**Kick-off: folding frame for a six-rotor crop-spraying drone, 30 L**

Several drone builders buy their rotors, packs and software elsewhere and want the rest from one supplier. We will sell them the airframe as a kit with landing gear, tank, pumps, sprinklers and power wiring, at about 300 a year. It is a mid-priced product: low mass and quick field repair come before the last saving in cost.

**It must carry**
- 30 L (30 kg) of spray liquid, in a tank that one person lifts out without tools.
- A 51.8 V pack of 9.7 kg, 190 x 110 x 240 mm, giving 165 A in hover and 450 A for seconds. It must stay put at 2 g sideways.
- Six rotors. Each gives 110 N in hover and 216 N at full thrust, and clamps on the last 70 mm of a round 40 mm seat. Propellers are 900 mm across, with at least 50 mm between discs.
- A forward radar on a 32 mm square of M3 screws.

**Targets**
- Kit mass 17 kg, for a take-off mass of 67 kg.
- Folded by hand, without tools, into 1.2 x 1.05 x 0.95 m, rotors off.
- At least 3.4 L/min of spray.
- Landings at 2 g with a full tank; filling and parking on slopes up to 15 degrees.
- At least 180 mm of clearance over stubble under the middle of the aircraft.
- Electrics to IP56. Everything else lives with water, dust and fertiliser.
- A damaged arm is changed in the field with hand tools.

**Our shop**
We are a metalworking shop with some plastics moulding. At this volume a mould must earn its keep on a piece that repeats or that can't be made otherwise. Our moulds for large hollow pieces take no metal inserts, and long plates don't fit the deburring drum.

The designer's answer:

## What the rotors and the field ask

Full thrust is the main load: 216 N near each arm's tip. With a lever of 0.6 to 0.7 m, each joint sees roughly 120 to 150 N m. The propellers set the arm lengths. The rotor axes end up at least 1,015 mm apart, which leaves 115 mm between 900 mm discs.

On the ground, I take 70 kg to allow for overweight. A 2 g landing then puts 70 x 9.81 x 2 / 4 = 343 N on each foot.

## Where the tank goes decides the frame

| Choice | Taken | Alternative | Why it loses |
|---|---|---|---|
| Backbone | two 40 x 40 x 2 rails, 308 mm between centres | one central keel | it crosses the space through which the tank must drop |
| Folding | sideways, in the arms' plane | downward | the rear side arms reach 665 mm from their pivots, which stand only 625 mm above the ground |
| Locking | threaded sleeve over the hinge | latch on one side | with a 40 mm lever, 136 N m puts 3.4 kN on the latch |
| Arm tube | carbon, 40 x 37 | aluminium, same size | 0.49 g/mm against 0.28; over 3,340 mm that adds 0.7 kg |

The rails join two end bodies, each made of two 2 mm plates with three arms between them. A bulkhead splits the space between the bodies into a tank bay and a battery bay.

If I ignore the relieving weight along the rails, the rotors bend each rail by about 220 N m near mid-length. The plain tube's section modulus is 3,668 mm³, so the stress away from the holes is about 60 MPa.

## Getting 150 N m into thin plates

A front side arm brings 216 N x 0.711 m = 154 N m to its dowels. The plates' mid-planes are 42 mm apart, so each plate takes 3.7 kN, or 1.8 kN on each of two 5 mm dowels. Edge breaks of 0.3 mm leave 1.4 mm of the 2 mm plate to bear it, at 261 MPa.

The rear body passes about 2.7 kN from each plate to each rail. I estimate that four M4 screws grip only 1.8 kN by friction, so the rails are dowelled too and the screws only clamp. The front side arms' hinge roots sit in their stubs beyond the plates' edge. There 135 N m / 38 mm puts 3.5 kN on each face, twice what four screws grip, so two dowels a face carry it: 1.8 kN each, or 177 MPa on the edge of a hole in the stub's 2 mm wall. The price is reamed holes, held in position within 0.05 mm everywhere but in the rails.

## A hinge with no pin through the wires

Each arm carries two 10 AWG leads and a signal pair through its hinge. A full pivot pin would cross their path. Instead, a short dog-point screw in each ear of the root carries one leaf of the arm's socket, and the leads pass between the leaves.

The lock sleeve screws onto the root by a square thread, 50 x 4. Its inner cone pulls the socket home, and it then bridges the joint as a splint. At its thinnest, taking the flutes' full depth all round, it has a modulus of about 4,000 mm³: 138 N m gives 35 MPa. At the socket's mouth the carbon tube sees 112 N m / 1,683 mm³ = 67 MPa.

The sleeve comes free within five turns. It then slides back until it has moved 56 mm in all, and two rivet heads keep it captive. Rubber washers hold a loose arm with an estimated 4 N m.

The front side arms stand on longer stubs, which put their hinges further out, so they fold outside the rear ones. Nose and tail arms both fold to the right. The tail arm takes the open rear right arm's place, so that arm must be folded first.

## Tank, battery and spray line

The tank's shoulders rest on the rails. Grooves in its back run on two tongues on the bulkhead, which also stop it from going in the wrong way round. A spring bolt under each rail holds it down. To lift it, the user pulls two suction hoses, empties the tank through the kit's 12 mm drain hose, which fits the same elbows, and draws both bolts.

The pack stands in a cage of 10 mm plate. Four uprights, 10 x 8, share 190 N at 2 g over a lever of about 200 mm: 9.5 N m / 133 mm³ = 71 MPa in each.

Two bought 5 L/min diaphragm pumps feed three arms each. Twelve nozzles at 0.32 L/min give 3.8 L/min. Hoses are 12 mm round the pumps and 8 mm to the nozzles.

## Power at 450 A

Each end body holds a distribution board in a gasketed box, and every lead enters through a gland. Two 8 AWG pairs feed each board, at 450 / 4 = 113 A a pair for seconds. The front board's pairs run inside the rails. Each arm draws up to 75 A. The arms' feeds are not fused, and unplugging the pack is the only hard stop. Each arm needs a fuse on its board, so that a short is cut without anyone reaching past the propellers for the pack. That need is missed. The fuse's room in the box and its rating have to be worked out: it must carry 75 A for seconds, yet blow before a 10 AWG lead burns, and be able to break a full pack's short-circuit current.

## Landing gear

The legs are 25 x 1.5 tube, splayed 19 degrees, on 20 x 1.5 skids. Only the rubber feet touch the ground. Each loads its skid 135 mm beyond the leg: 343 N x 0.135 m / 375 mm³ = about 125 MPa. A leg sees 104 MPa at its mount, even without help from the crossbar. The crossbars sit 380 mm down the legs, clear of the stubble.

## How the pieces are made at 300 a year

| Pieces | Material | Process and what it asks |
|---|---|---|
| Rails, stubs, beams, legs, skids, crossbars | 6061-T6 tube | sawn, crossbars also bent; holes made in jigs |
| Cage sides | 6061-T6, 10 mm | laser; drilled and tapped in a jig |
| Body plates | 6061-T6, 2 mm | laser; dowel holes reamed and edges broken on the mill |
| Bulkhead, brackets, cage floor | 5052-H32 | laser and bend |
| Hinge roots, sockets, sleeves | 6061-T6 | turned and milled, hard anodised |
| Leg mounts | 6061-T6 | milled from block |
| Tube inserts, sprinkler clamps | 6063-T6 profile | sawn, drilled |
| Tank | HDPE | rotationally moulded; threaded fittings are spin-welded in, since the mould takes no inserts |
| Tee halves, sprinkler forks | PA6-GF30 | injection moulded; 20 and 6 a frame |
| Power boxes | PC-ABS V0 | injection moulded; ports tapped afterwards |
| Filler caps | PP | injection moulded on a plain core; thread cut, as an unscrewing tool wouldn't pay |
| Canopies | ASA | vacuum formed, routed |
| Feet; seals | EPDM; foam | compression moulded; die cut |

Pumps, nozzles, push-in fittings, carbon tubes, glands, connectors, flight controller and fasteners are bought. So is the drain hose, which is packed loose and isn't in the model.

## Assembly and repair

1. Push the rails through the bulkhead, fit their inserts and leg mounts, and press in the dowels.
2. Add lower plates, beams, hinge roots, battery cage and power boxes, then close with the upper plates.
3. Mount pumps and landing gear.
4. Bond and rivet each arm on the bench, then fit it with its two pivot screws.
5. Bolt the leads on through hatches in the upper plates, lay the hoses, and fit canopies and tank.

To change an arm, unbolt and unplug its leads at the board, pull its hose, run the sleeve back and take out the two pivot screws.

## Check against the brief

| Target | Verdict |
|---|---|
| 30 L, tank out without tools | met by layout for an empty tank; full, it weighs about 33 kg, a heavy lift for one person. The kit therefore includes a drain hose that fits the tank's suction elbows, and the tank is emptied before it is lifted. About 6 L of air remains above the liquid, to be confirmed by filling |
| Pack held at 2 g sideways | it fits the cage, whose floor gives it 206 x 112 mm; 71 MPa in the uprights; straps to be tested |
| 165 A, and 450 A for seconds | 41 and 113 A a pair; heating to be tested |
| Full thrust, 216 N a rotor | met by calculation for static load: 261 MPa on the plates' dowel holes and 177 MPa on the front side stubs', where 6061-T6 yields in bearing at about 386 MPa; fatigue at these and the rails' holes is still to be worked out, and the joints are to be load-tested |
| 40 mm seat, 70 mm clear | met, the nearest clamp ends 134 mm from the tip |
| 50 mm between discs | met, 115 mm |
| Radar on a 32 mm square | met, four 3.4 mm holes at that spacing |
| Kit mass 17 kg, take-off mass 67 kg | **both missed**: estimated 19.5 and 69.5 kg, which adds about 4 N a rotor in hover. I know no cheap cure for 2.5 kg; question to the buyer: is this accepted, or are lighter, dearer pieces wanted? |
| Folded 1.2 x 1.05 x 0.95 m | met, about 1.08 x 0.94 x 0.83 m |
| Folding by hand | met by layout, in a fixed order. Only friction keeps the sleeves from unscrewing: a torque that holds in flight, yet yields to a hand, must be worked out and tested under vibration, or a latch added |
| 3.4 L/min | met by nozzle rating, 3.8 L/min at 2 bar; the pressure that reaches the nozzles is to be measured |
| 2 g landing | about 125 MPa in the skids; drop to be tested |
| 15 degree slope | met for standing; facing downhill with a full tank and no pack, it tips at about 25 degrees. For filling, it must be worked out whether 30 L stays below the downhill filler's lip |
| 180 mm clearance | met, about 200 mm under the radar bracket |
| IP56; water, dust and fertiliser | to be tested |
| Arm changed with hand tools | met, though a canopy must come off and a power box must be opened |
| Mid-priced | not costed |

Mass is the weak spot. The unfused arm feeds are the second.

The model below doesn't have the arms' fuses yet. They and the buyer's answer on mass hold up its release.

design.py (build123d, millimetres) builds the pieces and their assembly, and ends with product, the parts list, where each made piece names the folder of its shop programs. Its other words: bodies: what moves as one, the first standing still; joins: how the copies of a body hold; joints: a tree, each at 0 in the pose drawn; stops: copies that meet at the end of a range; cables: drawn only; order: each copy with the way it comes from, and how far; show: about six seconds of the product at work; carries: the load of its use; yearly: how many are made in a year; spec: the ratings, loads, sizes and flows of such a product; drives: what moves each axis; tools: tool points with their payload; tolerances: datums, sizes and fits that matter, by piece. Part 1 of 3:

FILE: design.py
"""Six-arm folding frame of a 30 L crop-spraying drone, with tank, pumps and sprinklers. The nose points to -y."""

import functools
import math

from build123d import *


# ---------------------------------------------------------------- sizes

# Holes: clearance, tap drill, pitch, and the depths of a blind thread and of its drill
clear = {3: 3.4, 4: 4.5}
tap_drill = {3: 2.5, 4: 3.3, 8: 6.8}
pitch = {3: 0.5, 4: 0.7, 5: 0.8, 8: 1.25}
tap_depth, drill_depth = 9.5, 11

# Rails and plates
arm_z = 625
box, box_wall, box_r = 40, 2, 2
box_top, box_low = arm_z + box / 2, arm_z - box / 2
plate_t, plate_gap = 2, 5
edge_break = 0.3  # on both sides of the plates and the bulkhead; it is cut, but not drawn
rail_x, rail_front, rail_rear = 154, -398, 346
rail_in, rail_out = rail_x - box / 2, rail_x + box / 2
leg_y = 212
plug_w, screw_row = 35.8, 13
insert_w = 35.5  # left as extruded, so it has more room in its tube than a milled plug
dowel_d, dowel_l, dowel_row, dowel_depth, dowel_drill, dowel_press, dowel_play = 5, 12, 12.5, 8.5, 4.8, 0.02, 0.08
dowel_zone = 0.05  # each dowel hole's axis lies within this diameter
insert_l, insert_pitch, insert_window, insert_waist = 56, 42, (18, 31.5), (23.5, 10)
rail_stations = [rail_front + insert_l / 2, -leg_y, leg_y, rail_rear - insert_l / 2]
rail_ends = rail_stations[::3]  # here two dowels in each plate pass an end body's moment to the rail
crush_d, crush_bore = 6, 4.2  # sleeves on the bolts across a rail or beam
rail_port_d, rail_ports = 25, (-326.5, 262)
beam_w, front_beam_y, rear_beam_y = 20, -255, 226
beam_bolts = {"front": (-110, -56, 56, 110), "rear": (-96, -56, 56, 96)}
beam_l = 2 * rail_in - 0.4
rear_ear_y = 166
bulkhead_y, bulkhead_t, bulkhead_rim, bulkhead_low = 58, 3, 4, 611
bulkhead_tab, bulkhead_bolt_y, bulkhead_bolt_z = (32, 34), 80, 11
bulkhead_play = 0.6  # round each rail
guide_x, guide_w, guide_t, guide_top, guide_lead, guide_screw_zs, guide_tap_extra = 70, 20, 15, 650, 30, (619, 637), 1

# Arms: where the sleeve begins (x, y), heading, roll (which way it folds), tube length, fold angle
arms = {
    "front right": (303, -452, -7, 0, 555, 98),
    "front left": (-303, -452, 187, 180, 555, 98),
    "rear right": (234, 401, 9, 180, 615, 98),
    "rear left": (-234, 401, 171, 0, 615, 98),
    "nose": (0, -486, -90, 0, 500, 90),
    "tail": (0, 449, 90, 180, 500, 90),
}
tube_d, tube_bore, tube_start = 40, 37, 82

# Hinge, along the arm from where the sleeve begins
plug_l, plug_d, root_screws = 68, 48, (-13, -61)
root_dowel_x, waist_d, waist = -22, 32, (-55, -28)
flange_d, flange_t = 52, 4
long_stub_l, stub_insert_x, stub_ear_x = 136, -109, -72
oring_bore, oring_cord, groove_l = 46, 2.5, 6
lock_d, lock_core, lock_pitch, lock_groove, lock_end = 50, 47.7, 4, 2.2, 19  # square thread 50 x 4
lock_start, lock_turns, lock_play = 1, 5, 0.02
pilot_d, root_bore, root_mouth = 47.5, 24, (26, 2)
fork_floor, fork_gap, ear_end, ear_h, ear_lead = 20, 26.2, 42, 38, 1
pivot_x, pivot_y, pivot_d, pivot_l, pivot_float = 32, 9, 8, 12, 0.1  # an ISO 4028 M8 x 12 in each ear
dog_d, dog_l, dog_play = 5.5, 4.3, 0.05
dog_hole = 5.8  # the leaves float on the dogs, so that only the fork's floor and the sleeve place a locked arm
# Rubber washers, squeezed by 15% with 490 N, hold an unlocked arm with 4 N m
washer_d, washer_t, washer_seat = 18, 2, (19, 1.1)
knuckle_r = pivot_x - fork_floor
leaf_out, leaf_gap, flank_l, flank_r = 25, 13, 18, 4.5
collar_start, collar_end = 48, 60
socket_d, socket_end, neck_d, neck = 44, 142, 41, (69, 79)
socket_bore, socket_relief_d, socket_relief_x, bond_gap = 20, 36, 56, 0.15
flare_y, flare_r = 6, 5.5  # the bore's mouth is flared where the leads bend
rivet_d, rivet_hole, rivet_xs = 4, 4.1, (96, 128)
rivet_head, rivet_sink, rivet_angle = 7.5, 8.6, 120  # ISO 15984; the head's rim lies within the socket's round
sleeve_d, sleeve_start, sleeve_end, sleeve_taper, sleeve_nose_d = 57, 0.5, 68, 52, 50
sleeve_bore, sleeve_lip, sleeve_mouth, sleeve_relief = 47.6, 44.4, 50.4, (50.8, 6)
nut_bore, nut_d, nut_thread = 48, 50.3, (6.5, 19)
flutes, flute_d, flute_depth, flute_l = 12, 10, 1.2, 46
sleeve_travel = rivet_xs[1] - rivet_d - sleeve_end

# Canopies: half of the plan at the rim (x, y, corner radius), the crown (y, z), three points of a side facet
canopy_rim, canopy_wall, canopy_draft, canopy_dome_r, canopy_edge_r = 601, 2, 3, 620, 4
front_skin = dict(plan=[(122, -499, 16), (246, -396, 14), (238, -364, 20), (182, -274, 10), (186, -240, 10), (169, -240, 10), (145, -278, 6), (88, -278, 14), (70, -286, 8)],
                  crown=(-290, 724), facet=[(89, -492, 683), (152, -300, 705), (238, -396, 655)])
rear_skin = dict(plan=[(122, 462, 16), (212, 440, 14), (246, 338, 14), (168, 230, 16), (88, 230, 14), (70, 242, 8)],
                 crown=(250, 726), facet=[(92, 455, 685), (150, 236, 708), (240, 338, 662)])
canopy_sill, arm_window_w, arm_window_top, notch_r = 651, 44, 650.5, 5.5
# Where the skirt is cut away over the rails: y at its face, width, depth
sills = {"front": [(-240, 374, 22), (-240, 354, 53)], "rear": [(230, 360, 28)]}
recess_w, recess_top, recess_depth, recess_draft, recess_flange, recess_notch = 144, 667, 10, 15, 7, 60
post_w, post_l, post_hole, post_x = 10, 17, 11.5, 96
seal_size, seal_notch, seal_r, seal_ys = (272, 20, 6), (128, 13), 3, (-281, 240.5)  # foam, squeezed by a third

# Landing gear
leg_d, skid_d, bar_d, gear_wall = 25, 20, 16, 1.5
leg_splay, foot_d, foot_l, foot_waist, foot_neck, foot_floor, foot_grip = 19, 34, 38, 8, 25, 5, 1
skid_z, skid_l = foot_d / 2, 700
leg_span = (box_low - skid_z) / math.cos(math.radians(leg_splay))
mount_t, mount_block_h, mount_d, mount_shoulder, mount_l, mount_floor = 4, 22, 32, 14, 48, 16
mount_play, mount_ear_w, mount_ear_r, mount_slit, mount_saw_r, mount_screw = 0.15, 14, 26, 1.5, 20, (20.5, 41)
tee_wall, tee_gap, tee_boss_d, tee_draft = 3, 0.4, 10, 1.5
# Tees: run diameter and length, branch diameter and length, where the branch's tube ends, its bolt
skid_tee = (skid_d, 40, leg_d, 44, 12, 30)
leg_tee = (leg_d, 26, bar_d, 52, 14, 38)
bar_tee = (bar_d, 30, bar_d, 34, 9, 23)
crossbar_on_leg, crossbar_bend_x, crossbar_bend_r, side_bar_x = 380, 215, 50, 190
radar_x, radar_tilt, radar_reach, radar_face, radar_h, radar_splay, radar_flange, radar_holes = -138, 15, 95, 52, 54, 15, 18, 32
saddle_h, saddle_w, saddle_t, saddle_pitch, saddle_gap = 34, 18, 10.5, 25, 1

# Hanging brackets
sheet_t = 2
# The cage's four 10 x 8 uprights are each bolted at two heights: a 9.7 kg pack loads them with 36 MPa for each g sideways
cage_x, cage_t, cage_y, cage_rim, cage_rung_z = 106, 10, (96, 208), 8, 528
cage_bar, cage_sill, cage_pad = (70, 631), 12, (14, 606)
cage_bolts, cage_beam_zs, cage_tap_extra = [(103, 613), (103, 637), (170, 637)], (614, 636), 2
cage_low, cage_floor_t, cage_screw_z, cage_flange = 402, 3, 417, 22
pump_x, bracket_y, bracket_w, bracket_low, bracket_end = 83, -273, 100, 420, -246
bracket_t = 4
pump_plate, pump_plate_z, pump_plate_holes = (110, 94, 3), 467, (45, (17.5, 29, 40))
pump_feet, pump_foot_h, pump_axis, pump_port_z, pump_port_x = (35, 27), 9, 32, 58, 46
pump_y = bracket_y - bracket_t - pump_plate[2]
camera_w, camera_l, camera_y, camera_low, camera_flange = 84, 48, -408, 540, 20

# Tank: half of the front view and of the plan, the side view (x, y, corner radius)
tank_wall, tank_edge_r, tank_parting = 3.5, 6, -108
tank_front = [(121, 280, 10), (132, box_top, 1), (172, box_top, 10), (172, 734, 12), (92, 790, 20)]
tank_side = [(-242.5, 270, 0), (-242.5, 658, 4), (-290, 658, 0), (-290, 800, 0), (70, 800, 0), (70, 270, 0)]
# Two grooves stiffen the back and run on the bulkhead's guides, which stop a tank that is turned round
tank_back, groove_floor, groove_ws = 52.5, 40.5, (26, 42)
tank_plan = [(66, -267, 8), (84, -275, 12), (139, -275, 12), (180, -229, 0), (180, 7, 0), (139, tank_back, 12),
             (guide_x + groove_ws[1] / 2, tank_back, 12), (guide_x + groove_ws[0] / 2, groove_floor, 4), (guide_x - groove_ws[0] / 2, groove_floor, 4), (guide_x - groove_ws[1] / 2, tank_back, 12)]
tank_channel = (44, -212, 590)
tank_steps, step_flank = [(-300, 771), (-254, 771, 8), (-242, 783, 12), (-140, 783, 8), (-110, 813), (-300, 813)], [(51, 760), (111, 820)]
# Behind its toes the tank stands on two narrow runners, and the floor between them falls to the drain
tank_floor, runner_x, toe_x, toe_y, sump_y, floor_fall = 298, 96, 58, -216, -142, 3
tank_panel, panel_ramp = (-145, 435, 130, 260, 2), 20  # on each side: y, z, length, height, rise
keeper_d, keeper_bore, keeper_depth, keeper_flange, keeper_play = 24, 18, 10, (34, 1.5), 2  # the cup that a catch enters
catch_size, catch_flange, catch_rivet_y, catch_drop = (26, 14, 11), (46, 1.7), 17, 5.5
catch_x, catch_bolt_d, catch_reach, catch_travel = 151, 6, 12.5, 10  # drawn back, the bolt lies behind the rail's inner face
filler_at, filler_tilt = (132, 762), 35
filler_d, filler_h, filler_bore, filler_edge_r = 92, 35, 76, 4
boss_d, boss_h, boss_root_r, neck_start = 100, 6, 2, 12
# The neck's moulded thread, 96 x 6. The cap's groove is open at both ends, so that only the seal stops it
filler_pitch, filler_turns, filler_thread_z, thread_h, thread_crest, thread_angle = 6, 2, 17, 2, 1.7, 30
thread_play, groove_tip, flank_play = 0.4, 2.1, 0.1
cap_h, cap_ribs, cap_rib_w, cap_rib_h, cap_dish = 24, 16, 2.4, 2.6, 0.8
vent_hole, vent_bore, vent_l = 8, 4.5, 38
cap_wall, cap_skirt_wall = 3, 3.8
cap_seal_t, cap_squeeze, strainer_rim, strainer_seat = 3, 1, 1.2, (81, 1.5)
cap_bore = filler_d + 2 * thread_play
cap_seal_d, cap_relief_d, cap_relief_l = 97.4, 97, 6
cap_chamfer = (cap_relief_d - cap_bore) / 2  # at both ends of the thread, to below its root
cap_skirt, cap_seat = cap_h - cap_wall, filler_h + cap_seal_t - cap_squeeze
outlet_x, outlet_z, outlet_d, outlet_thread, drain_y = 25, 320, 20, 13.2, -186  # G1/4
bush_end, bush_flange, bush_flats, drain_knob = 5.5, (30, 2), 22, (42, 10)
pickup_d, pickup_bore, pickup_l, pickup_y = 11, 7, 14, -164
dip_d, dip_grip = pickup_bore + 2, 0.5  # the polyurethane dip hose is pushed tight into its elbow's stem
tank_side_inserts, tank_front_inserts, tank_insert_d = ((-175, 5), 592), (88, 518), 12
insert_nut, insert_flange = (8, 8), (18, 1)
tank_lift = 400

# Sprinklers and hoses
hose_d, feed_d = 8, 12
elbow_arm, cross_arm, reducer_l, fitting_gap, fitting_depth = 23, 22, 38, 1, 14
cross_z, cross_hole, rail_hose = 588, 11, (140, 572)
rail_clip_x, rail_clip_ys, rail_clip_drop = 144, (-20, 105), 10
sprinkler_back, clamp_l, clamp_wall, clamp_ear, clamp_slit, clamp_bolt = 150, 32, 2.5, 3.5, 3, (8, 31)
fork_t, fork_web, fork_rib, fork_boss_d = 14, 2.6, 2.4, 6.5
fork_root_r, fork_pocket_r = fork_rib / 2, 1.6
fork_top, fork_stem, fork_span, fork_drop, fork_bar_w = 24, 108, 120, 34, 14
fork_tee_z, nozzle_x, fork_level = 112, 112, 95
clip_xs, hose_drop = (170, 330), 33

# Electrics
boards = {"front": (-343, 0), "rear": (306, 180)}
case_room, case_r, case_wall, case_floor, case_h, case_rim, case_draft = (152, 72), 4, 2.5, 2, 33, (5, 2.5), 1
gate_well = (14, 8, 0.8)  # a dimple in the floor keeps the gate's mark off the plate: its two diameters and its depth
lid_t, lid_screws, column_d, board_post, gasket_w, gasket_t, gasket_squeeze = 1.5, (50, 46), 8.5, 14, 5, 3, 1
board_size, board_r, board_holes, board_boss = (148, 68, 2), 3, (68, 29.5), (7.5, 5, 4)
board_rests = [(side * x, y) for side in (1, -1) for x, y in ((15, -15), (15, 9), (32, 20))]  # near the terminals
board_z = box_low + case_floor + board_boss[1]
arm_lead_d, feed_lead_d, throttle_d, loom_d = 5.5, 6.5, 2.5, 4  # 10 AWG, 8 AWG, a twisted pair, small sheathed leads
gland_d, gland_pitch, gland_bore, gland_flats, gland_l, gland_seal, gland_boss, gland_z = 20, 1.5, 15, 24, 19, 8, (26, 6), 623  # M20 x 1.5
# The holes in a gland's slit seal: to the left, up, diameter
gland_holes = {
    "Arm gland": [(3.1, 0, arm_lead_d), (-3.1, 0, arm_lead_d), (0, -4.6, throttle_d)], "Feed gland": [(3.5, 0, feed_lead_d), (-3.5, 0, feed_lead_d)],
    "Lead gland": [(2.6, 0, loom_d), (-2.6, 0, loom_d)], "Loom gland": [(0, 0, loom_d)],
}
arm_glands, feed_gland_y, lead_gland_y = {"left": -30, "end": 0, "right": 30}, 14.5, -16
terminal_size, terminal_pins, arm_terminals, feed_terminals = (10, 6), (4.435, 1.85), (7.5, -3), (44, 17.5, 7)
lug_l, lug_t, lug_h = 17, 1.2, 3.6
# Latched connectors: width, length on the board, height, length of the plug outside the socket
connectors = {"Nano-Fit": (8.4, 10.7, 5, 7), "GH6": (10.8, 4.1, 4.3, 3.5), "GH2": (5.8, 4.1, 4.3, 3.5)}
plug_grip, socket_pegs = 0.02, (3.2, 5, 1.7)
# Sockets on a board: kind, the middle of the mouth, the way it faces
sockets = {
    **{name: ("GH2", x, 14, -90) for name, x in arm_glands.items()},
    "right pump": ("Nano-Fit", 57, -21.5, 0), "left pump": ("Nano-Fit", -57, -21.5, 180), "controller": ("Nano-Fit", -57, -10, 180), "signal": ("GH6", 57, -10, 0),
}
hatch, hatch_bay = (244, 103), (92, 61)
tray_y, tray_size, tray_feet = -442, (100, 56), (43, 21)
bobbin_h, bobbin_stud, bobbin_socket = 10, 8, 4
controller_size = (70, 46, 18)
grommet_x, grommet_hole = 116, 20  # the pump's plug passes this hole
# Battery socket, from the middle of the rear beam's top: width, from y, to y, height or depth
battery_head, battery_tail, battery_flange = (76, -9, 17, 14), (52, 11, 31, 36), 4
motor_plug, motor_plug_back = (42, 26, 15), 10
coil_x, coil_r, coil_pitch, coil_turns = 150, 12, 70, 5  # the leads lie coiled inside each arm, with 120 mm to give

LOW = (Align.CENTER, Align.CENTER, Align.MIN)
HIGH = (Align.CENTER, Align.CENTER, Align.MAX)
SIDES = (1, -1)


# ---------------------------------------------------------------- shared features

def sin(angle):
    return math.sin(math.radians(angle))


def cos(angle):
    return math.cos(math.radians(angle))


def tan(angle):
    return math.tan(math.radians(angle))


def at(point, way):
    """A place whose z axis points along way."""
    return Location(Plane(point, z_dir=way))


def mirrored(half):
    return half + [(-x, *rest) for x, *rest in half[::-1] if x]


def outline(corners, inset=0):
    """A face through corners (x, y) or (x, y, radius), shrunk by inset."""
    clockwise = sum(a[0] * b[1] - b[0] * a[1] for a, b in zip(corners, corners[1:] + corners[:1])) < 0
    with BuildSketch() as sketch:
        Polygon(*[corner[:2] for corner in (corners[::-1] if clockwise else corners)], align=None)
        for x, y, radius in [corner for corner in corners if corner[2:] and corner[2]]:
            fillet(sketch.vertices().sort_by_distance((x, y, 0))[0], radius)
        if inset:
            offset(amount=-inset)
    return sketch.face()


def strip(middle, t):
    """The section of a sheet that is bent along this middle line, with an inside radius of one thickness."""
    points = [Vector(p) for p in middle]
    ways = [(b - a).normalized() for a, b in zip(points, points[1:])]
    edges = {side: [] for side in SIDES}
    for point, before, after in zip(points, ways[:1] + ways, ways + ways[-1:]):
        mitre = Vector(0, 0, 1).cross(before + after) / (1 + before.dot(after))
        turn = before.cross(after).Z
        for side in SIDES:
            corner = point + mitre * side * t / 2
            edges[side].append((corner.X, corner.Y, 0 if abs(turn) < 1e-6 else t if turn * side > 0 else 2 * t))
    return outline(edges[1] + edges[-1][::-1])


def turned(points, axis=Axis.Z):
    """Revolves a profile of (radius, length) into the piece that is being built."""
    plane = Plane.XZ if axis == Axis.Z else Plane((0, 0, 0), x_dir=(0, 1, 0), z_dir=(0, 0, -1))
    revolve(plane * outline(points), axis)


def drilled(places, d, depth):
    """Holes that go in against the z axis of each place."""
    with Locations(*places):
        Cylinder(d / 2, depth, align=HIGH, mode=Mode.SUBTRACT)


def tapped(places, d, extra=0):
    """Blind tapped holes, so much deeper than usual."""
    drilled(places, d, tap_depth + extra)
    drilled(places, tap_drill[d], drill_depth + extra)


def dowel_seats(places):
    """Reamed for a press fit; the drill goes a little deeper."""
    drilled(places, dowel_d - dowel_press, dowel_depth)
    drilled(places, dowel_drill, dowel_depth + 0.5)
    with Locations(*[place * Pos(0, 0, -dowel_depth - 0.5) for place in places]):
        Cone(0, dowel_drill / 2, 0.3 * dowel_drill, align=HIGH, mode=Mode.SUBTRACT)


def square_thread(inner_d, outer_d, start, turns):
    """Cuts a right-hand groove about the x axis; on +y it begins at x = start."""
    with BuildPart(mode=Mode.PRIVATE) as turn:
        with BuildSketch(Plane.XZ):
            with Locations((inner_d / 2, 0)):
                Rectangle((outer_d - inner_d) / 2, lock_groove, align=(Align.MIN, Align.MIN))
        sweep(path=Edge.make_helix(lock_pitch, lock_pitch, outer_d / 2), is_frenet=True)
    for k in range(turns):
        add(Plane.YZ.offset(start + k * lock_pitch) * turn.part, mode=Mode.SUBTRACT)


def creases(shape, above=0):
    """The sharp edges of a shape."""
    faces = {}
    for face in shape.faces():
        for edge in face.edges():
            faces.setdefault(edge, []).append(face)
    return [edge for edge, pair in faces.items() if len(pair) == 2 and (edge @ 0.5).Z > above
            and pair[0].normal_at(edge @ 0.5).get_angle(pair[1].normal_at(edge @ 0.5)) > 2]


def box_section(width, height):
    with BuildSketch() as section:
        RectangleRounded(width, height, box_r)
        Rectangle(width - 2 * box_wall, height - 2 * box_wall, mode=Mode.SUBTRACT)
    return section.face()


def pairs(xs, z, side=1):
    """Places of screws in two rows along x, on the top (side 1) or bottom face at height z."""
    return [at((x, y, side * z), (0, 0, side)) for x in xs for y in (-screw_row, screw_row)]


def dowels(x, z, sides=SIDES):
    """Places of two dowels on the top and two on the bottom face at height z."""
    return [at((x, y, side * z), (0, 0, side)) for side in sides for y in (-dowel_row, dowel_row)]


def around(x):
    return (x - insert_pitch / 2, x + insert_pitch / 2)


# ---------------------------------------------------------------- places that several pieces share

def arm_frame(name):
    """x along the arm, z up."""
    x, y, heading = arms[name][:3]
    return Pos(x, y, arm_z) * Rot(0, 0, heading)


def hinge_frame(name):
    """The arm folds toward +y."""
    return arm_frame(name) * Rot(arms[name][3], 0, 0)


def rail_frame(side):
    """x along the rail, toward the tail."""
    return Pos(side * rail_x, 0, arm_z) * Rot(0, 0, 90)


def board_frame(end):
    y, turn = boards[end]
    return Pos(0, y, board_z) * Rot(0, 0, turn)


def socket_frame(name):
    """On the board's top face, x out of the socket's mouth."""
    _, x, y, facing = sockets[name]
    return Pos(x, y, board_size[2]) * Rot(0, 0, facing)


def gland_frame(x, y, facing):
    """On the inside of a power box's wall, in its board's frame: z outward, y up."""
    return Location(Plane((x, y, gland_z - board_z), x_dir=(-sin(facing), cos(facing), 0), z_dir=(cos(facing), sin(facing), 0)))


def glands(end):
    """Kind and place of each gland in a power box."""
    found = {name: ("Arm gland", gland_frame(x, -case_room[1] / 2, -90)) for name, x in arm_glands.items()}
    for side, name in zip(SIDES, ("right", "left")):
        found[f"{name} feed"] = ("Feed gland", gland_frame(side * case_room[0] / 2, feed_gland_y, 90 - side * 90))
        found[f"{name} leads"] = ("Lead gland" if end == "front" else "Loom gland" if side > 0 else "Blanking plug", gland_frame(side * case_room[0] / 2, lead_gland_y, 90 - side * 90))
    return found


def filler_frame(side):
    return Location(Plane((side * filler_at[0], tank_parting, filler_at[1]), x_dir=(0, 1, 0), z_dir=(side * sin(filler_tilt), 0, cos(filler_tilt))))


def post_frames(end):
    """On the canopy's rim line at the height of the arms, x outward."""
    plan = [Vector(c[:2]) for c in (front_skin if end == "front" else rear_skin)["plan"]]
    a, b = (plan[2], plan[3]) if end == "front" else (plan[1], plan[0])
    middle, way = (a + b) / 2, (b - a).normalized()
    spots = [(post_x, plan[0].Y, 0, math.copysign(1, plan[0].Y)), (middle.X, middle.Y, way.Y, -way.X)]
    return [Location(Plane((side * x, y, arm_z), x_dir=(side * dx, dy, 0), z_dir=(0, 0, 1))) for x, y, dx, dy in spots for side in SIDES]


def end_arms(end):
    return ["front right", "front left", "nose"] if end == "front" else ["rear right", "rear left", "tail"]


def plate_screws(end, side):
    """Screws that hold an end body's upper (side 1) or lower plate to rails, stubs and posts."""
    z = box / 2 + plate_t
    stations = rail_stations[:1] if end == "front" else rail_stations[2 if side > 0 else 3:]
    places = [rail_frame(s) * p for s in SIDES for y in stations for p in pairs(around(y), z, side)]
    for name in end_arms(end):
        places += [arm_frame(name) * p for p in pairs(around(stub_insert_x) if name.startswith("front") else root_screws, z, side)]
    return places + [frame * at((-post_hole, 0, side * z), (0, 0, side)) for frame in post_frames(end)]


def plate_dowels(end):
    spots = [(arm_frame(name) * p).position for name in end_arms(end) for p in dowels(stub_insert_x if name.startswith("front") else root_dowel_x, 0, [1])]
    spots += [(rail_frame(side) * p).position for side in SIDES for p in dowels(rail_ends[0 if end == "front" else 1], 0, [1])]
    return [Pos(p.X, p.Y, plate_t) for p in spots]


def board_posts(end):
    return [(board_frame(end) * Pos(x, y)).position for x, y in lid_spots]


lid_spots = [(a * lid_screws[0], b * lid_screws[1]) for a in SIDES for b in SIDES]
board_spots = [(a * board_holes[0], b * board_holes[1]) for a in SIDES for b in SIDES]
# The plus and the minus terminal behind each power gland
terminals = {name: [(x + pole * arm_terminals[0], arm_terminals[1]) for pole in SIDES] for name, x in arm_glands.items()}
terminals |= {name: [(side * feed_terminals[0], feed_terminals[1] + side * pole * feed_terminals[2]) for pole in SIDES] for side, name in zip(SIDES, ("right feed", "left feed"))}
elbow_x = pump_port_x + fitting_gap + elbow_arm
cross_at = {"front": (elbow_x - pump_x, pump_y - pump_axis - elbow_arm - reducer_l - cross_arm - 2 * fitting_gap), "rear": (0, 362)}
camera_screws = [(a * (camera_w / 2 + camera_flange / 2 + 2), camera_y + b * 12) for a in SIDES for b in SIDES]
tray_spots = [(a * tray_feet[0], tray_y + b * tray_feet[1]) for a in SIDES for b in SIDES]
grommet_spots = [(side * grommet_x, boards["front"][0] + lead_gland_y - gland_holes["Lead gland"][0][0]) for side in SIDES]
bar_low = Vector(rail_x + crossbar_on_leg * sin(leg_splay), 0, box_low - crossbar_on_leg * cos(leg_splay))
bar_rise = (bar_low.X - crossbar_bend_x) / cos(leg_splay)
bar_z = bar_low.Z - bar_rise * sin(leg_splay)


# ---------------------------------------------------------------- rails and end bodies

def rail_holes(side):
    """(place, diameter, depth) in the rail's own frame; its inner wall is at y = side x 20."""
    half = box / 2
    holes = [(p, clear[4], box) for y in rail_stations[:1] + rail_stations[2:] for p in pairs(around(y), half)]
    holes += [(p, clear[4], 2 * box_wall) for p in pairs(around(-leg_y), half, -1)]
    holes += [(at((y, -side * half, 0), (0, -side, 0)), clear[4], 2 * box_wall) for y in (-leg_y, leg_y)]
    holes += [(at((y, side * half, 0), (0, side, 0)), rail_port_d, 2 * box_wall) for y in rail_ports]
    holes += [(at((tank_parting + s * catch_rivet_y, side * (rail_x - catch_x), -half), (0, 0, -1)), rivet_hole, 2 * box_wall) for s in SIDES]
    across = [(bulkhead_bolt_y, s * bulkhead_bolt_z) for s in SIDES] + [(y, z - arm_z) for y, z in cage_bolts]
    holes += [(at((y, -side * half, z), (0, -side, 0)), crush_d + 0.1, 2 * box_wall) for y, z in across]
    return holes + [(at((y, side * half, z), (0, side, 0)), clear[4], 2 * box_wall) for y, z in across]


rail_seats = [(p, dowel_d + dowel_play, box) for y in rail_ends for p in dowels(y, box / 2, [1])]


def box_tube(start, end, holes, width=box):
    with BuildPart() as tube:
        extrude(Plane.YZ.offset(start) * box_section(width, box), amount=end - start)
        for place, d, depth in holes:
            drilled([place], d, depth)
    return tube.part


def make_right_rail():
    return box_tube(rail_front, rail_rear, rail_holes(1) + rail_seats)


def make_left_rail():
    return box_tube(rail_front, rail_rear, rail_holes(-1) + rail_seats)


def beam_holes(end):
    holes = [(at((x, 0, box / 2), (0, 0, 1)), clear[4], box) for x in beam_bolts[end]]
    if end == "rear":  # for the cage's screws
        holes += [(at((s * (cage_x + cage_t / 2), way * beam_w / 2, z - arm_z), (0, way, 0)), d, 2 * box_wall) for s in SIDES for z in cage_beam_zs for way, d in ((-1, clear[4]), (1, crush_d + 0.1))]
    return holes


def make_front_beam():
    return box_tube(-beam_l / 2, beam_l / 2, beam_holes("front"), beam_w)


def make_rear_beam():
    return box_tube(-beam_l / 2, beam_l / 2, beam_holes("rear"), beam_w)


def crush_sleeve(width):
    """Passes one wall of a tube and bears on the other, so that a bolt clamps through solid metal."""
    with BuildPart() as sleeve:
        turned([(crush_bore / 2, 0), (crush_d / 2, 0), (crush_d / 2, box_wall - width), (crush_bore / 2, box_wall - width)])
    return sleeve.part


def make_crush_sleeve():
    return crush_sleeve(box)


def make_beam_sleeve():
    return crush_sleeve(beam_w)


def stub_holes(long):
    holes = [(p, clear[4], box) for p in pairs(root_screws + (around(stub_insert_x) if long else ()), box / 2)]
    return holes + [(at((stub_insert_x, box / 2, 0), (0, 1, 0)), clear[4], box)] * long


def stub_seats(long):
    return [(p, dowel_d + dowel_play, box) for x in [root_dowel_x] + [stub_insert_x] * long for p in dowels(x, box / 2, [1])]


def make_long_stub():
    return box_tube(-flange_t - long_stub_l, -flange_t, stub_holes(True) + stub_seats(True))


def make_short_stub():
    return box_tube(-flange_t - plug_l, -flange_t, stub_holes(False) + stub_seats(False))


insert_taps = [p for side in SIDES for p in pairs(around(0), insert_w / 2, side)]
insert_side_taps = [at((0, side * insert_w / 2, 0), (0, side, 0)) for side in SIDES]
insert_dowels = dowels(0, insert_w / 2)


def insert_section():
    with BuildSketch() as section:
        RectangleRounded(insert_w, insert_w, 1)
        RectangleRounded(*insert_window, 2, mode=Mode.SUBTRACT)
        RectangleRounded(*insert_waist, 2, mode=Mode.SUBTRACT)
    return section.face()


def make_tube_insert():
    """Takes the screws inside a square tube; the leads run through its window."""
    with BuildPart() as insert:
        extrude(Plane.YZ * insert_section(), amount=insert_l / 2, both=True)
        tapped(insert_taps, 4)
        drilled(insert_side_taps, 4, plug_w / 2)
        dowel_seats(insert_dowels)
    return insert.part


def plate_face(end, side):
    """The outline of an end body's upper (side 1) or lower plate, with its openings."""
    skin, way = (front_skin, -1) if end == "front" else (rear_skin, 1)
    beam_y = front_beam_y if end == "front" else rear_beam_y
    edge = beam_y - way * beam_w / 2
    shoulder = [(rail_out, -292), (rail_out, edge)] if end == "front" else [(rail_out, 262), (rail_out, rear_ear_y), (rail_in, rear_ear_y), (rail_in, edge)]
    if end == "rear" and side < 0:
        shoulder = [(rail_out, 262), (rail_out, leg_y + insert_l / 2 + 1), (rail_in - 1, leg_y + insert_l / 2 + 1), (rail_in - 1, edge)]
    with BuildSketch() as plate:
        add(outline(mirrored(skin["plan"]), plate_gap))
        with Locations((0, shoulder[0][1] - way * 100)):
            Rectangle(600, 200, mode=Mode.SUBTRACT)
        add(outline(mirrored(shoulder)))
        for name in end_arms(end)[:2]:
            x, y, heading = arms[name][:3]
            with Locations(Pos(x, y) * Rot(0, 0, heading) * Pos(stub_ear_x if end == "front" else -flange_t, 0)):
                Rectangle(plug_l, box, align=(Align.MAX, Align.CENTER))
        with Locations((0, arms[end_arms(end)[2]][1] - way * (flange_t + 1 - 20))):
            Rectangle(recess_w + 2 * recess_flange + 6, 40, mode=Mode.SUBTRACT)
        with Locations(*[(p.position.X, p.position.Y) for p in plate_screws(end, side)], *[(x, beam_y) for x in beam_bolts[end]]):
            Circle(clear[4] / 2, mode=Mode.SUBTRACT)
        if side > 0:  # the hatch uncovers the power box's lid and glands
            with Locations(Pos(0, boards[end][0]) * Rot(0, 0, boards[end][1])):
                add(outline(mirrored([(hatch_bay[0] / 2, -hatch_bay[1], 4), (hatch_bay[0] / 2, -hatch[1] / 2, 4), (hatch[0] / 2, -hatch[1] / 2, 10), (hatch[0] / 2, hatch[1] / 2, 10)])), mode=Mode.SUBTRACT)
            if end == "front":
                with Locations(*tray_spots):
                    Circle(clear[3] / 2, mode=Mode.SUBTRACT)
            else:
                with Locations((0, beam_y + battery_tail[1] - 0.5)):
                    Rectangle(battery_tail[0] + 1, battery_tail[2], align=(Align.CENTER, Align.MIN), mode=Mode.SUBTRACT)
        elif end == "front":
            with Locations(*grommet_spots):
                Circle(grommet_hole / 2, mode=Mode.SUBTRACT)
    return plate.face()


def plate_seats(end, side):
    """(x, y, diameter) of the holes for self-clinching posts and nuts."""
    if side > 0:
        return []
    seats = [(p.X, p.Y, 4.2) for p in board_posts(end)] + [(cross_at[end][0] - cross_hole, cross_at[end][1] + cross_hole, 4.2)]
    return seats + [(x, y, 4.2) for x, y in camera_screws if end == "front"]


def body_plate(end, side):
    with BuildPart() as plate:
        extrude(plate_face(end, side), amount=plate_t, dir=(0, 0, 1))
        for x, y, d in plate_seats(end, side):
            drilled([Pos(x, y, plate_t)], d, plate_t)
        drilled(plate_dowels(end), dowel_d + dowel_play, plate_t)
    return plate.part


def make_front_upper_plate():
    return body_plate("front", 1)


def make_front_lower_plate():
    return body_plate("front", -1)


def make_rear_upper_plate():
    return body_plate("rear", 1)


def make_rear_lower_plate():
    return body_plate("rear", -1)


bulkhead_line = mirrored([(rail_in - bulkhead_t / 2, bulkhead_t + bulkhead_tab[0]), (rail_in - bulkhead_t / 2, bulkhead_t / 2)])


def make_bulkhead():
    """Parts the tank's bay from the battery's. The rails pass through it, and its two lanced tabs are bolted to them."""
    rim, window, root = box / 2 + bulkhead_rim, box / 2 + bulkhead_play, rail_in - 3 * bulkhead_t
    with BuildPart() as bulkhead:
        with BuildSketch(Plane.XZ):
            add(outline(mirrored([(rail_in - 32, bulkhead_low - arm_z, 10), (rail_in - 20, -rim, 6), (rail_x + rim, -rim, 3), (rail_x + rim, rim, 3)])))
            for side in SIDES:
                add(outline([(side * x, z) for x, z in ((root, -window), (rail_x + window, -window), (rail_x + window, window), (root, window))]), mode=Mode.SUBTRACT)
        extrude(amount=-bulkhead_t)
        extrude(strip(bulkhead_line, bulkhead_t), amount=bulkhead_tab[1] / 2, both=True)
        with BuildSketch(Plane.XZ):
            add(outline(mirrored([(rail_in - 32, bulkhead_low - arm_z, 10), (rail_in - 20, -rim), (rail_in - 20, -2 * rim)])))
        extrude(amount=-bulkhead_t, mode=Mode.SUBTRACT)
        drilled([at((s * rail_in, bulkhead_bolt_y - bulkhead_y, z * bulkhead_bolt_z), (s, 0, 0)) for s in SIDES for z in SIDES], clear[4], bulkhead_t)
        drilled([at((s * guide_x, 0, z - arm_z), (0, -1, 0)) for s in SIDES for z in guide_screw_zs], clear[4], bulkhead_t)
    return bulkhead.part


guide_taps = [at((0, guide_t / 2, z), (0, 1, 0)) for z in guide_screw_zs]


def make_tank_guide():
    """A tongue on the bulkhead; its sloping top leads the tank in."""
    half, rise = guide_t / 2, guide_t / 2 * tan(guide_lead)
    with BuildPart() as guide:
        extrude(Plane.YZ * outline([(-half, bulkhead_low), (half, bulkhead_low), (half, guide_top + rise), (-half, guide_top - rise)]), amount=guide_w / 2, both=True)
        tapped(guide_taps, 4, guide_tap_extra)
    return guide.part


# ---------------------------------------------------------------- folding joints

root_taps = [p for side in SIDES for p in pairs(root_screws, plug_w / 2, side)]
root_dowels = dowels(root_dowel_x, plug_w / 2)
lock_chamfer = (lock_d - pilot_d) / 2  # at both ends of the thread, to below its root
root_profile = [(plug_d / 2 - 1, -flange_t - plug_l), (plug_d / 2, 1 - flange_t - plug_l), (plug_d / 2, -flange_t), (flange_d / 2, -flange_t), (flange_d / 2, 0),
                (oring_bore / 2 + 0.1, 0), (oring_bore / 2 + 0.1, groove_l), (pilot_d / 2, groove_l), (lock_d / 2, groove_l + lock_chamfer), (lock_d / 2, lock_end - lock_chamfer),
                (pilot_d / 2, lock_end), (pilot_d / 2, ear_end - 1), (pilot_d / 2 - 1, ear_end)]


def make_hinge_root():
    """Square plug, flange, O-ring groove, lock thread, and two ears with a pivot screw each; nothing crosses the leads' way between them."""
    start, (mouth_d, mouth_l) = -flange_t - plug_l, root_mouth
    plug = [*root_profile[:2], (plug_d / 2, waist[0]), (waist_d / 2, waist[0]), (waist_d / 2, waist[1]), (plug_d / 2, waist[1])]
    bore = [(mouth_d / 2, ear_end), (mouth_d / 2, fork_floor), (root_bore / 2, fork_floor - mouth_l), (root_bore / 2, start + mouth_l), (mouth_d / 2, start)]
    with BuildPart() as root:
        turned(plug + root_profile[2:] + bore, Axis.X)
        square_thread(lock_core, lock_d + 1, lock_start, lock_turns)
        with BuildSketch(Plane.YZ.offset(-flange_t)):
            Circle(flange_d)
            Rectangle(plug_w, plug_w, mode=Mode.SUBTRACT)
        extrude(amount=-plug_l, mode=Mode.SUBTRACT)
        with BuildSketch(Plane.YZ.offset(fork_floor)):
            Circle(flange_d)
            Rectangle(flange_d, ear_h, mode=Mode.SUBTRACT)
            Rectangle(flange_d, fork_gap)
        extrude(amount=ear_end - fork_floor, mode=Mode.SUBTRACT)
        lead_in = mirrored([(fork_gap / 2, ear_end - ear_lead), (fork_gap / 2 + ear_lead, ear_end)])
        extrude(Plane.ZX * outline(lead_in), amount=flange_d, both=True, mode=Mode.SUBTRACT)
        drilled([Pos(pivot_x, pivot_y, ear_h / 2)], pivot_d, ear_h)
        dowel_seats(root_dowels)
        tapped(root_taps, 4)
    return root.part


cone_end = collar_end + (pilot_d - socket_d) / 2
socket_profile = [(pilot_d / 2, fork_floor), (pilot_d / 2, collar_end), (socket_d / 2, cone_end), (socket_d / 2, neck[0]), (neck_d / 2, neck[0]), (neck_d / 2, neck[1]),
                  (socket_d / 2, neck[1]), (socket_d / 2, socket_end - 0.5), (socket_d / 2 - 0.5, socket_end)]
socket_bores = [((tube_d + bond_gap) / 2 + 0.5, socket_end), ((tube_d + bond_gap) / 2, socket_end - 0.5), ((tube_d + bond_gap) / 2, tube_start), (socket_relief_d / 2, tube_start),
                (socket_relief_d / 2, socket_relief_x), (socket_bore / 2, socket_relief_x)]
rivet_places = [at((x, side * socket_d / 2, 0), (0, side, 0)) for x in rivet_xs for side in SIDES]
washer_places = [at((pivot_x, pivot_y, side * (leaf_out / 2 - washer_seat[1])), (0, 0, side)) for side in SIDES]


def sunk_to(d):
    """How deep a rivet's countersink is where it has this diameter."""
    return (rivet_sink - d) / 2 / tan(rivet_angle / 2)


def knuckle_waste(fold):
    """What is cut from the folding side: a round about the pivot, and the flank that stops the arm at this angle."""
    tangent = Vector(pivot_x - knuckle_r * cos(fold), pivot_y + knuckle_r * sin(fold))
    along, out = Vector(sin(fold), cos(fold)), Vector(-cos(fold), sin(fold))
    flank_end = tangent + along * flank_l
    run_out = flank_end + (along + out) * flank_r
    with BuildSketch() as waste:
        with BuildLine():
            RadiusArc((fork_floor, pivot_y), tangent, knuckle_r)
            Line(tangent, flank_end)
            RadiusArc(flank_end, run_out, -flank_r)
            Polyline(run_out, run_out + out * 10, (fork_floor - 5, 35), (fork_floor - 5, pivot_y), (fork_floor, pivot_y))
        make_face()
    return waste.face()


def arm_socket(fold):
    with BuildPart() as socket:
        turned([(socket_bore / 2, fork_floor), *socket_profile, *socket_bores], Axis.X)
        with BuildSketch(Plane.YZ.offset(fork_floor)):
            Circle(pilot_d)
            Rectangle(flange_d, leaf_out, mode=Mode.SUBTRACT)
            Rectangle(flange_d, leaf_gap)
        extrude(amount=collar_start - fork_floor, mode=Mode.SUBTRACT)
        extrude(knuckle_waste(fold), amount=pilot_d, both=True, mode=Mode.SUBTRACT)
        drilled([Pos(pivot_x, pivot_y, leaf_out / 2)], dog_hole, leaf_out)
        with Locations(*washer_places):
            Cylinder(washer_seat[0] / 2, washer_seat[1], align=LOW, mode=Mode.SUBTRACT)
        with Locations(*[at((collar_start, side * flare_y, 0), (1, 0, 0)) for side in SIDES]):
            Cone(flare_r, 0, flare_r, align=LOW, mode=Mode.SUBTRACT)
        drilled(rivet_places, rivet_hole, 6)
        with Locations(*rivet_places[:2]):
            Cone(rivet_hole / 2, rivet_sink / 2, sunk_to(rivet_hole), align=HIGH, mode=Mode.SUBTRACT)
    return socket.part


def make_side_socket():
    return arm_socket(arms["front right"][5])


def make_end_socket():
    return arm_socket(arms["nose"][5])


seat_start = collar_end - (sleeve_bore - pilot_d) / 2
sleeve_outside = [(sleeve_d / 2 - 0.5, sleeve_start), (sleeve_d / 2, sleeve_start + 0.5), (sleeve_d / 2, sleeve_taper), (sleeve_nose_d / 2, sleeve_end)]
nut_crest = (nut_thread[0] + (sleeve_mouth - nut_bore) / 2, nut_thread[1] - (sleeve_relief[0] - nut_bore) / 2)  # both ends are chamfered to below the thread's root
sleeve_inside = [(sleeve_mouth / 2 + 0.5, sleeve_start), (sleeve_mouth / 2, sleeve_start + 1), (sleeve_mouth / 2, nut_thread[0]), (nut_bore / 2, nut_crest[0]),
                 (nut_bore / 2, nut_crest[1]), (sleeve_relief[0] / 2, nut_thread[1]), (sleeve_relief[0] / 2, nut_thread[1] + sleeve_relief[1]),
                 (sleeve_bore / 2, nut_thread[1] + sleeve_relief[1]), (sleeve_bore / 2, seat_start), (sleeve_lip / 2, seat_start + (sleeve_bore - sleeve_lip) / 2), (sleeve_lip / 2, sleeve_end)]
nut_start = lock_start + lock_groove - lock_play


def make_lock_sleeve():
    """Screws onto the root; its inner cone draws the socket's collar home."""
    with BuildPart() as sleeve:
        turned(sleeve_outside + sleeve_inside[::-1], Axis.X)
        square_thread(nut_bore - 1, nut_d, nut_start, lock_turns - 1)
        with BuildSketch(Plane.YZ.offset(sleeve_start)):
            with PolarLocations(sleeve_d / 2 + flute_d / 2 - flute_depth, flutes):
                Circle(flute_d / 2)
        extrude(amount=flute_l, mode=Mode.SUBTRACT)
    return sleeve.part


def make_arm_tube(length):
    """Roll-wrapped carbon tube; its outer end is the 40 mm seat of a motor clamp. Bonded and riveted into its socket on the bench, it is changed with it at the pivot screws."""
    with BuildPart() as tube:
        turned([(tube_bore / 2, tube_start), (tube_d / 2, tube_start), (tube_d / 2, tube_start + length), (tube_bore / 2, tube_start + length)], Axis.X)
        drilled(rivet_places, rivet_hole, 6)
    return tube.part


# ---------------------------------------------------------------- canopies

def canopy_body(skin, inset=0, rim=canopy_rim):
    """Drafted skirt, domed crown and two side facets."""
    with BuildPart() as body:
        plan = outline(mirrored(skin["plan"]), inset - (canopy_rim - rim) * tan(canopy_draft))
        extrude(Pos(0, 0, rim) * plan, amount=skin["crown"][1] - rim + 2, taper=canopy_draft)
        with Locations((0, skin["crown"][0], skin["crown"][1] - canopy_dome_r)):
            Sphere(canopy_dome_r - inset, rotation=(0, 90, 0), mode=Mode.INTERSECT)
        for side in SIDES:
            a, b, c = [Vector(side * x, y, z) for x, y, z in skin["facet"]]
            normal = (b - a).cross(c - a)
            split(bisect_by=Plane(a, z_dir=normal * math.copysign(1, normal.Z)).offset(-inset), keep=Keep.BOTTOM)
        fillet(creases(body.part, rim + 1), canopy_edge_r - inset)
    return body.part


def canopy_notches(end):
    """(name, x, y, the way it faces, width, height, depth) of each notch in the skirt."""
    skin, outward = (front_skin, -90) if end == "front" else (rear_skin, 90)
    notches = [("sill", 0, y, -outward, width, canopy_sill - canopy_rim, depth) for y, width, depth in sills[end]]
    notches.append(("end window", 0, skin["plan"][0][1], outward, recess_w, recess_top - canopy_rim, recess_depth))
    for name in end_arms(end)[:2]:
        notches.append((f"{name} window", *arms[name][:3], arm_window_w, arm_window_top - canopy_rim, long_stub_l if end == "front" else box))
    return notches


def notch_plane(x, y, heading):
    return Plane((x, y, canopy_rim), x_dir=(-sin(heading), cos(heading), 0), z_dir=(cos(heading), sin(heading), 0))


def canopy_screws(end):
    """On the outside of the skirt, square to it."""
    lean = (arm_z - canopy_rim) * tan(canopy_draft)
    return [frame * at((-lean, 0, 0), (cos(canopy_draft), 0, sin(canopy_draft))) for frame in post_frames(end)]


def canopy(end):
    skin = front_skin if end == "front" else rear_skin
    with BuildPart() as shell:
        add(canopy_body(skin))
        add(canopy_body(skin, canopy_wall), mode=Mode.SUBTRACT)
        for _, x, y, heading, width, height, depth in canopy_notches(end):
            with BuildSketch(notch_plane(x, y, heading).offset(-depth)):
                RectangleRounded(width, 2 * height, notch_r)
            extrude(amount=depth + 20, mode=Mode.SUBTRACT)
        drilled([place * Pos(0, 0, 1) for place in canopy_screws(end)], clear[3], 5)
    return shell.part


def make_front_canopy():
    return canopy("front")


def make_rear_canopy():
    return canopy("rear")


recess_h = (recess_top - canopy_rim) / cos(canopy_draft)


def recess_bulge(grow=0):
    with BuildPart() as bulge:
        with BuildSketch(Plane.XY.offset(grow)):
            with Locations((0, recess_h / 2 - 20)):
                RectangleRounded(recess_w + 2 * grow * tan(45 - recess_draft / 2), recess_h + 40 + 2 * grow * tan(45 - recess_draft / 2), notch_r + grow)
        extrude(amount=recess_depth, taper=recess_draft)
        fillet(bulge.faces().sort_by(Axis.Z)[-1].edges(), 2 + grow)
    return bulge.part


def make_canopy_recess():
    """Cemented behind the canopy's end window, since its brow would not leave the canopy's tool"""
    with BuildPart() as recess:
        Box(recess_w + 2 * recess_flange, recess_h + recess_flange, canopy_wall, align=(Align.CENTER, Align.MIN, Align.MIN))
        add(recess_bulge(canopy_wall))
        add(recess_bulge(), mode=Mode.SUBTRACT)
        split(bisect_by=Plane.XZ, keep=Keep.BOTTOM)
        with BuildSketch():
            SlotCenterToCenter(2 * (arm_z - canopy_rim), recess_notch, rotation=90)
        extrude(amount=2 * recess_depth, mode=Mode.SUBTRACT)
    return recess.part


def post_face(z):
    return -canopy_wall - (arm_z + z - canopy_rim) * tan(canopy_draft)


post_profile = [(-post_l, -box / 2), (post_face(-box / 2), -box / 2), (post_face(box / 2), box / 2), (-post_l, box / 2)]
post_taps = [at((-post_hole, 0, side * box / 2), (0, 0, side)) for side in SIDES]
post_cross_tap = at((post_face(-canopy_wall * tan(canopy_draft)), 0, -canopy_wall * tan(canopy_draft)), (cos(canopy_draft), 0, sin(canopy_draft)))


def make_canopy_post():
    """Spaces the plates, and takes a canopy screw in its leaning face."""
    with BuildPart() as post:
        extrude(Plane.XZ * outline(post_profile), amount=post_w / 2, both=True)
        tapped(post_taps, 4)
        drilled([post_cross_tap], 3, post_l)
    return post.part


seal_corners = mirrored([(seal_notch[0] / 2, seal_size[1] / 2 - seal_notch[1], seal_r), (seal_notch[0] / 2, seal_size[1] / 2, seal_r),
                         (seal_size[0] / 2, seal_size[1] / 2, seal_r), (seal_size[0] / 2, -seal_size[1] / 2, seal_r)])


def make_canopy_seal():
    """Follows the canopy's inner wall; at the rear the battery socket stands in its notch."""
    with BuildPart() as seal:
        extrude(outline(seal_corners), amount=seal_size[2])
    return seal.part


# ---------------------------------------------------------------- landing gear

mount_leg = Plane((0, 0, 0), x_dir=(cos(leg_splay), 0, sin(leg_splay)), z_dir=(sin(leg_splay), 0, -cos(leg_splay)))
mount_screws = [at((x, y, -mount_t), (0, 0, -1)) for x in (-screw_row, screw_row) for y in around(0)]
mount_cheek_screw = at((box / 2 + mount_t, 0, box / 2), (1, 0, 0))
mount_clamp_screw = mount_leg.location * at((mount_screw[0], mount_ear_w / 2, mount_screw[1]), (0, 1, 0))
mount_saw = (leg_d / 2 - 2 + mount_saw_r, mount_floor + 8)


def mount_section():
    """The socket and its clamp rib, seen along the leg."""
    with BuildSketch() as section:
        Circle(mount_d / 2)
        RectangleRounded(mount_ear_r, mount_ear_w, 2, align=(Align.MIN, Align.CENTER))
        fillet([v for v in section.vertices() if 10 < v.X < 20], 6.5)
    return section.face()

def make_leg_mount():
    """Bolted under the rail and to its outer wall; a slit clamp holds the leg."""
    with BuildPart() as mount:
        with Locations((mount_t / 2, 0, 0)):
            Box(box + mount_t, mount_d + 1, mount_block_h, align=HIGH)
        split(bisect_by=mount_leg.offset(mount_shoulder), keep=Keep.BOTTOM)
        with Locations((mount_t / 2, 0, 0)):
            Box(box + mount_t, insert_l, mount_t, align=HIGH)
        with Locations((box / 2 + mount_t / 2, 0, 0)):
            Box(mount_t, insert_l, box, align=LOW)
        extrude(mount_leg.offset(mount_shoulder) * mount_section(), amount=mount_l - mount_shoulder, dir=mount_leg.z_dir)
        with Locations((box / 2 + mount_t, 0, -2 * mount_t)):
            Box(box, box, box, align=(Align.MIN, Align.CENTER, Align.MIN), mode=Mode.SUBTRACT)
        drilled([mount_leg.offset(mount_l).location], leg_d + mount_play, mount_l - mount_floor)
        with BuildSketch(mount_leg.location * Plane.XZ.location):
            with Locations((mount_saw[0], mount_saw[1] + mount_l / 2)):
                SlotCenterToCenter(mount_l, 2 * mount_saw_r, rotation=90)
        extrude(amount=mount_slit / 2, both=True, mode=Mode.SUBTRACT)
        drilled([mount_clamp_screw], 4, mount_ear_w)
        drilled([mount_clamp_screw], clear[4], mount_ear_w / 2)
        drilled(mount_screws + [mount_cheek_screw], clear[4], mount_t)
    return mount.part


def round_tube(d, start, end, holes):
    """A tube along z with cross holes (z, way)."""
    with BuildPart() as tube:
        turned([(d / 2 - gear_wall, start), (d / 2, start), (d / 2, end), (d / 2 - gear_wall, end)])
        drilled([at(Vector(way) * d / 2 + Vector(0, 0, z), way) for z, way in holes], clear[4], d)
    return tube.part


leg_stock = (leg_d, mount_floor, leg_span - skid_tee[4], [(crossbar_on_leg, (0, 1, 0)), (leg_span - skid_tee[5], (1, 0, 0))])
skid_stock = (skid_d, -skid_l / 2, skid_l / 2, [(side * leg_y, (1, 0, 0)) for side in SIDES])
side_bar_stock = (bar_d, bar_tee[4] - leg_y, leg_y - bar_tee[4], [(side * (leg_y - bar_tee[5]), (1, 0, 0)) for side in SIDES])


def make_leg():
    return round_tube(*leg_stock)


def make_skid():
    return round_tube(*skid_stock)


def make_side_bar():
    return round_tube(*side_bar_stock)


def crossbar_point(side, from_leg):
    return Vector(side * (crossbar_bend_x + (bar_rise - from_leg) * cos(leg_splay)), 0, (bar_rise - from_leg) * sin(leg_splay))


crossbar_holes = [at(crossbar_point(side, leg_tee[5]) + Vector(0, bar_d / 2, 0), (0, 1, 0)) for side in SIDES] + [Pos(side_bar_x, 0, bar_d / 2)]


def make_crossbar():
    """Its ends are bent up to meet the legs squarely."""
    with BuildPart() as bar:
        with BuildLine() as path:
            FilletPolyline(crossbar_point(-1, leg_tee[4]), (-crossbar_bend_x, 0, 0), (crossbar_bend_x, 0, 0), crossbar_point(1, leg_tee[4]), radius=crossbar_bend_r)
        with BuildSketch(Plane(crossbar_point(-1, leg_tee[4]), z_dir=(cos(leg_splay), 0, -sin(leg_splay)))):
            Circle(bar_d / 2)
            Circle(bar_d / 2 - gear_wall, mode=Mode.SUBTRACT)
        sweep(path=path.line)
        drilled(crossbar_holes, clear[4], bar_d)
    return bar.part


def tee_bolts(size):
    """(y, height of the seat) of a tee's two cross bolts."""
    return [(0, size[0] / 2 + tee_wall + 0.5), (size[5], size[2] / 2 + tee_wall + 0.5)]


def tee_body(size, grow, past=0):
    """Run along x, branch along y: the tubes' room, or with grow the outside."""
    run_d, run_l, branch_d, branch_l, seat, _ = size
    root = min(branch_d / 2, run_d / 2 - 1.5) + grow
    with BuildPart() as body:
        Cylinder(run_d / 2 + grow, run_l + 2 * past, rotation=(0, 90, 0))
        revolve(Rot(0, 180, 0) * outline([(0, 0), (root, 0), (branch_d / 2 + grow, seat), (branch_d / 2 + grow, branch_l + past), (0, branch_l + past)]), Axis.Y)
    return body.part


def tee_half(size):
    """One of two like shells; the bolts draw them onto the tubes."""
    run_l, branch_l = size[1], size[3]
    with BuildPart() as half:
        add(tee_body(size, tee_wall))
        with BuildSketch(Plane.XY.offset(tee_gap)):
            with Locations((0, branch_l)):
                Rectangle(run_l, 2 * branch_l, align=(Align.CENTER, Align.MAX))
        extrude(amount=20, taper=tee_draft, mode=Mode.INTERSECT)
        for y, seat in tee_bolts(size):
            with Locations((0, y, seat)):
                Cone(tee_boss_d / 2 + 0.2, tee_boss_d / 2, tee_wall, align=HIGH)
        add(tee_body(size, 0, 1), mode=Mode.SUBTRACT)
        drilled([Pos(0, y, seat) for y, seat in tee_bolts(size)], clear[4], 8)
    return half.part


def make_skid_tee_half():
    return tee_half(skid_tee)


def make_leg_tee_half():
    return tee_half(leg_tee)


def make_bar_tee_half():
    return tee_half(bar_tee)


def make_foot():
    """Stretched onto the skid's end, which stands at z = 0."""
    bore = (skid_d - foot_grip) / 2
    with BuildPart() as foot:
        turned([(0, 0), (0, foot_floor), (foot_d / 2, foot_floor, 3), (foot_d / 2, -foot_waist), (foot_neck / 2, foot_floor - foot_l), (bore + 0.8, foot_floor - foot_l), (bore, foot_floor - foot_l + 2), (bore, 0)])
    return foot.part


# ---------------------------------------------------------------- brackets

radar_wing_x = radar_face / 2 + (radar_reach - saddle_t - sheet_t) * tan(radar_splay)
radar_bolt_x = radar_wing_x + radar_flange / 2 + 1
radar_line = mirrored([(radar_wing_x + radar_flange, -saddle_t - sheet_t / 2), (radar_wing_x, -saddle_t - sheet_t / 2), (radar_face / 2, sheet_t / 2 - radar_reach)])
radar_screws = [at((a * radar_bolt_x, -saddle_t - sheet_t, b * saddle_pitch / 2), (0, -1, 0)) for a in SIDES for b in SIDES]
radar_face_screws = [at((a * radar_holes / 2, -radar_reach, b * radar_holes / 2), (0, -1, 0)) for a in SIDES for b in SIDES]


def make_radar_bracket():
    """About the crossbar's axis; the face takes a radar on a 32 mm square of M3 screws."""
    with BuildPart() as bracket:
        extrude(strip(radar_line, sheet_t), amount=radar_h / 2, both=True)
        for side in SIDES:
            middle = (side * (radar_wing_x + radar_face / 2) / 2, -(radar_reach + saddle_t) / 2, 0)
            with BuildSketch(Plane(middle, x_dir=(side * sin(radar_splay), cos(radar_splay), 0), z_dir=(side * cos(radar_splay), -sin(radar_splay), 0))):
                with Locations((12, 0)):
                    RectangleRounded(40, 26, 8)
            extrude(amount=2 * sheet_t, both=True, mode=Mode.SUBTRACT)
        drilled(radar_screws + radar_face_screws, clear[3], sheet_t)
    return bracket.part


def saddle_section():
    """Half of a clamp about the crossbar's axis; a gap between the halves lets the screws squeeze the bar."""
    with BuildSketch() as section:
        with Locations((saddle_gap / 2, 0)):
            RectangleRounded(saddle_t - saddle_gap / 2, saddle_h, 1, align=(Align.MIN, Align.CENTER))
        Circle(bar_d / 2, mode=Mode.SUBTRACT)
    return section.face()


saddle_holes = [at((0, saddle_t, side * saddle_pitch / 2), (0, 1, 0)) for side in SIDES]


def saddle(hole_d):
    with BuildPart() as half:
        extrude(Plane.YZ * saddle_section(), amount=saddle_w / 2, both=True)
        drilled(saddle_holes, hole_d, saddle_t)
    return half.part


def make_radar_saddle():
    """Tapped; the screws' ends carry the bracket."""
    return saddle(3)


def make_radar_cap():
    return saddle(clear[3])


camera_h = box_low - plate_t - camera_low
camera_line = mirrored([(camera_w / 2 + camera_flange, camera_h - sheet_t / 2), (camera_w / 2 - sheet_t / 2, camera_h - sheet_t / 2), (camera_w / 2 - sheet_t / 2, sheet_t / 2)])


def make_camera_bracket():
    """A shelf under the nose; the front hoses pass through its windows."""
    with BuildPart() as bracket:
        extrude(Plane.XZ * strip(camera_line, sheet_t), amount=camera_l / 2, both=True)
        with BuildSketch(Plane.YZ):
            with Locations((0, camera_h / 2 + 1)):
                RectangleRounded(camera_l - 14, camera_h - 19, 4)
        extrude(amount=camera_w, both=True, mode=Mode.SUBTRACT)
        drilled([Pos(x, y - camera_y, camera_h) for x, y in camera_screws], clear[3], sheet_t)
        drilled([Pos(a * 25, b * 15, sheet_t) for a in SIDES for b in SIDES], clear[3], sheet_t)
    return bracket.part


cage_mid, cage_l = sum(cage_y) / 2, cage_y[1] - cage_y[0]
cage_screw_ys = (cage_y[0] + 20, cage_y[1] - 20)
cage_floor_line = mirrored([(cage_x - cage_floor_t / 2, cage_flange), (cage_x - cage_floor_t / 2, cage_floor_t / 2)])
cage_end = rear_beam_y - beam_w / 2
cage_holes = [Pos(y, z, cage_t) for y, z in cage_bolts + [(y, cage_screw_z) for y in cage_screw_ys]]
cage_taps = [at((cage_end, z, cage_t / 2), (1, 0, 0)) for z in cage_beam_zs]


def cage_face():
    """Drawn in the side view: x toward the tail, y up."""
    (front, rear), (start, under), (pad_w, pad_z) = cage_y, cage_bar, cage_pad
    low, sill, rung = cage_screw_z - cage_sill / 2, cage_screw_z + cage_sill / 2, (cage_rung_z - cage_rim / 2, cage_rung_z + cage_rim / 2)
    a, b = front + cage_rim, rear - cage_rim
    with BuildSketch() as side:
        add(outline([(front, low, 3), (rear, low, 3), (rear, pad_z - 12, 10), (cage_end, pad_z), (cage_end, box_top), (start, box_top, 3), (start, under, 3), (front, under, 5)]))
        add(outline([(a, sill, 5), (b, sill, 5), (b, rung[0], 5), (a, rung[0], 5)]), mode=Mode.SUBTRACT)
        add(outline([(a, rung[1], 5), (b, rung[1], 5), (b, under, 5), (front + pad_w, under, 5), (front + pad_w, pad_z, 10), (a, pad_z - 12, 10)]), mode=Mode.SUBTRACT)
    return side.face()


def make_cage_side():
    """Its front upright is bolted to the rail, and its rear one to the rear beam."""
    with BuildPart() as side:
        extrude(cage_face(), amount=cage_t)
        drilled(cage_holes, clear[4], cage_t)
        tapped(cage_taps, 4, cage_tap_extra)
    return side.part
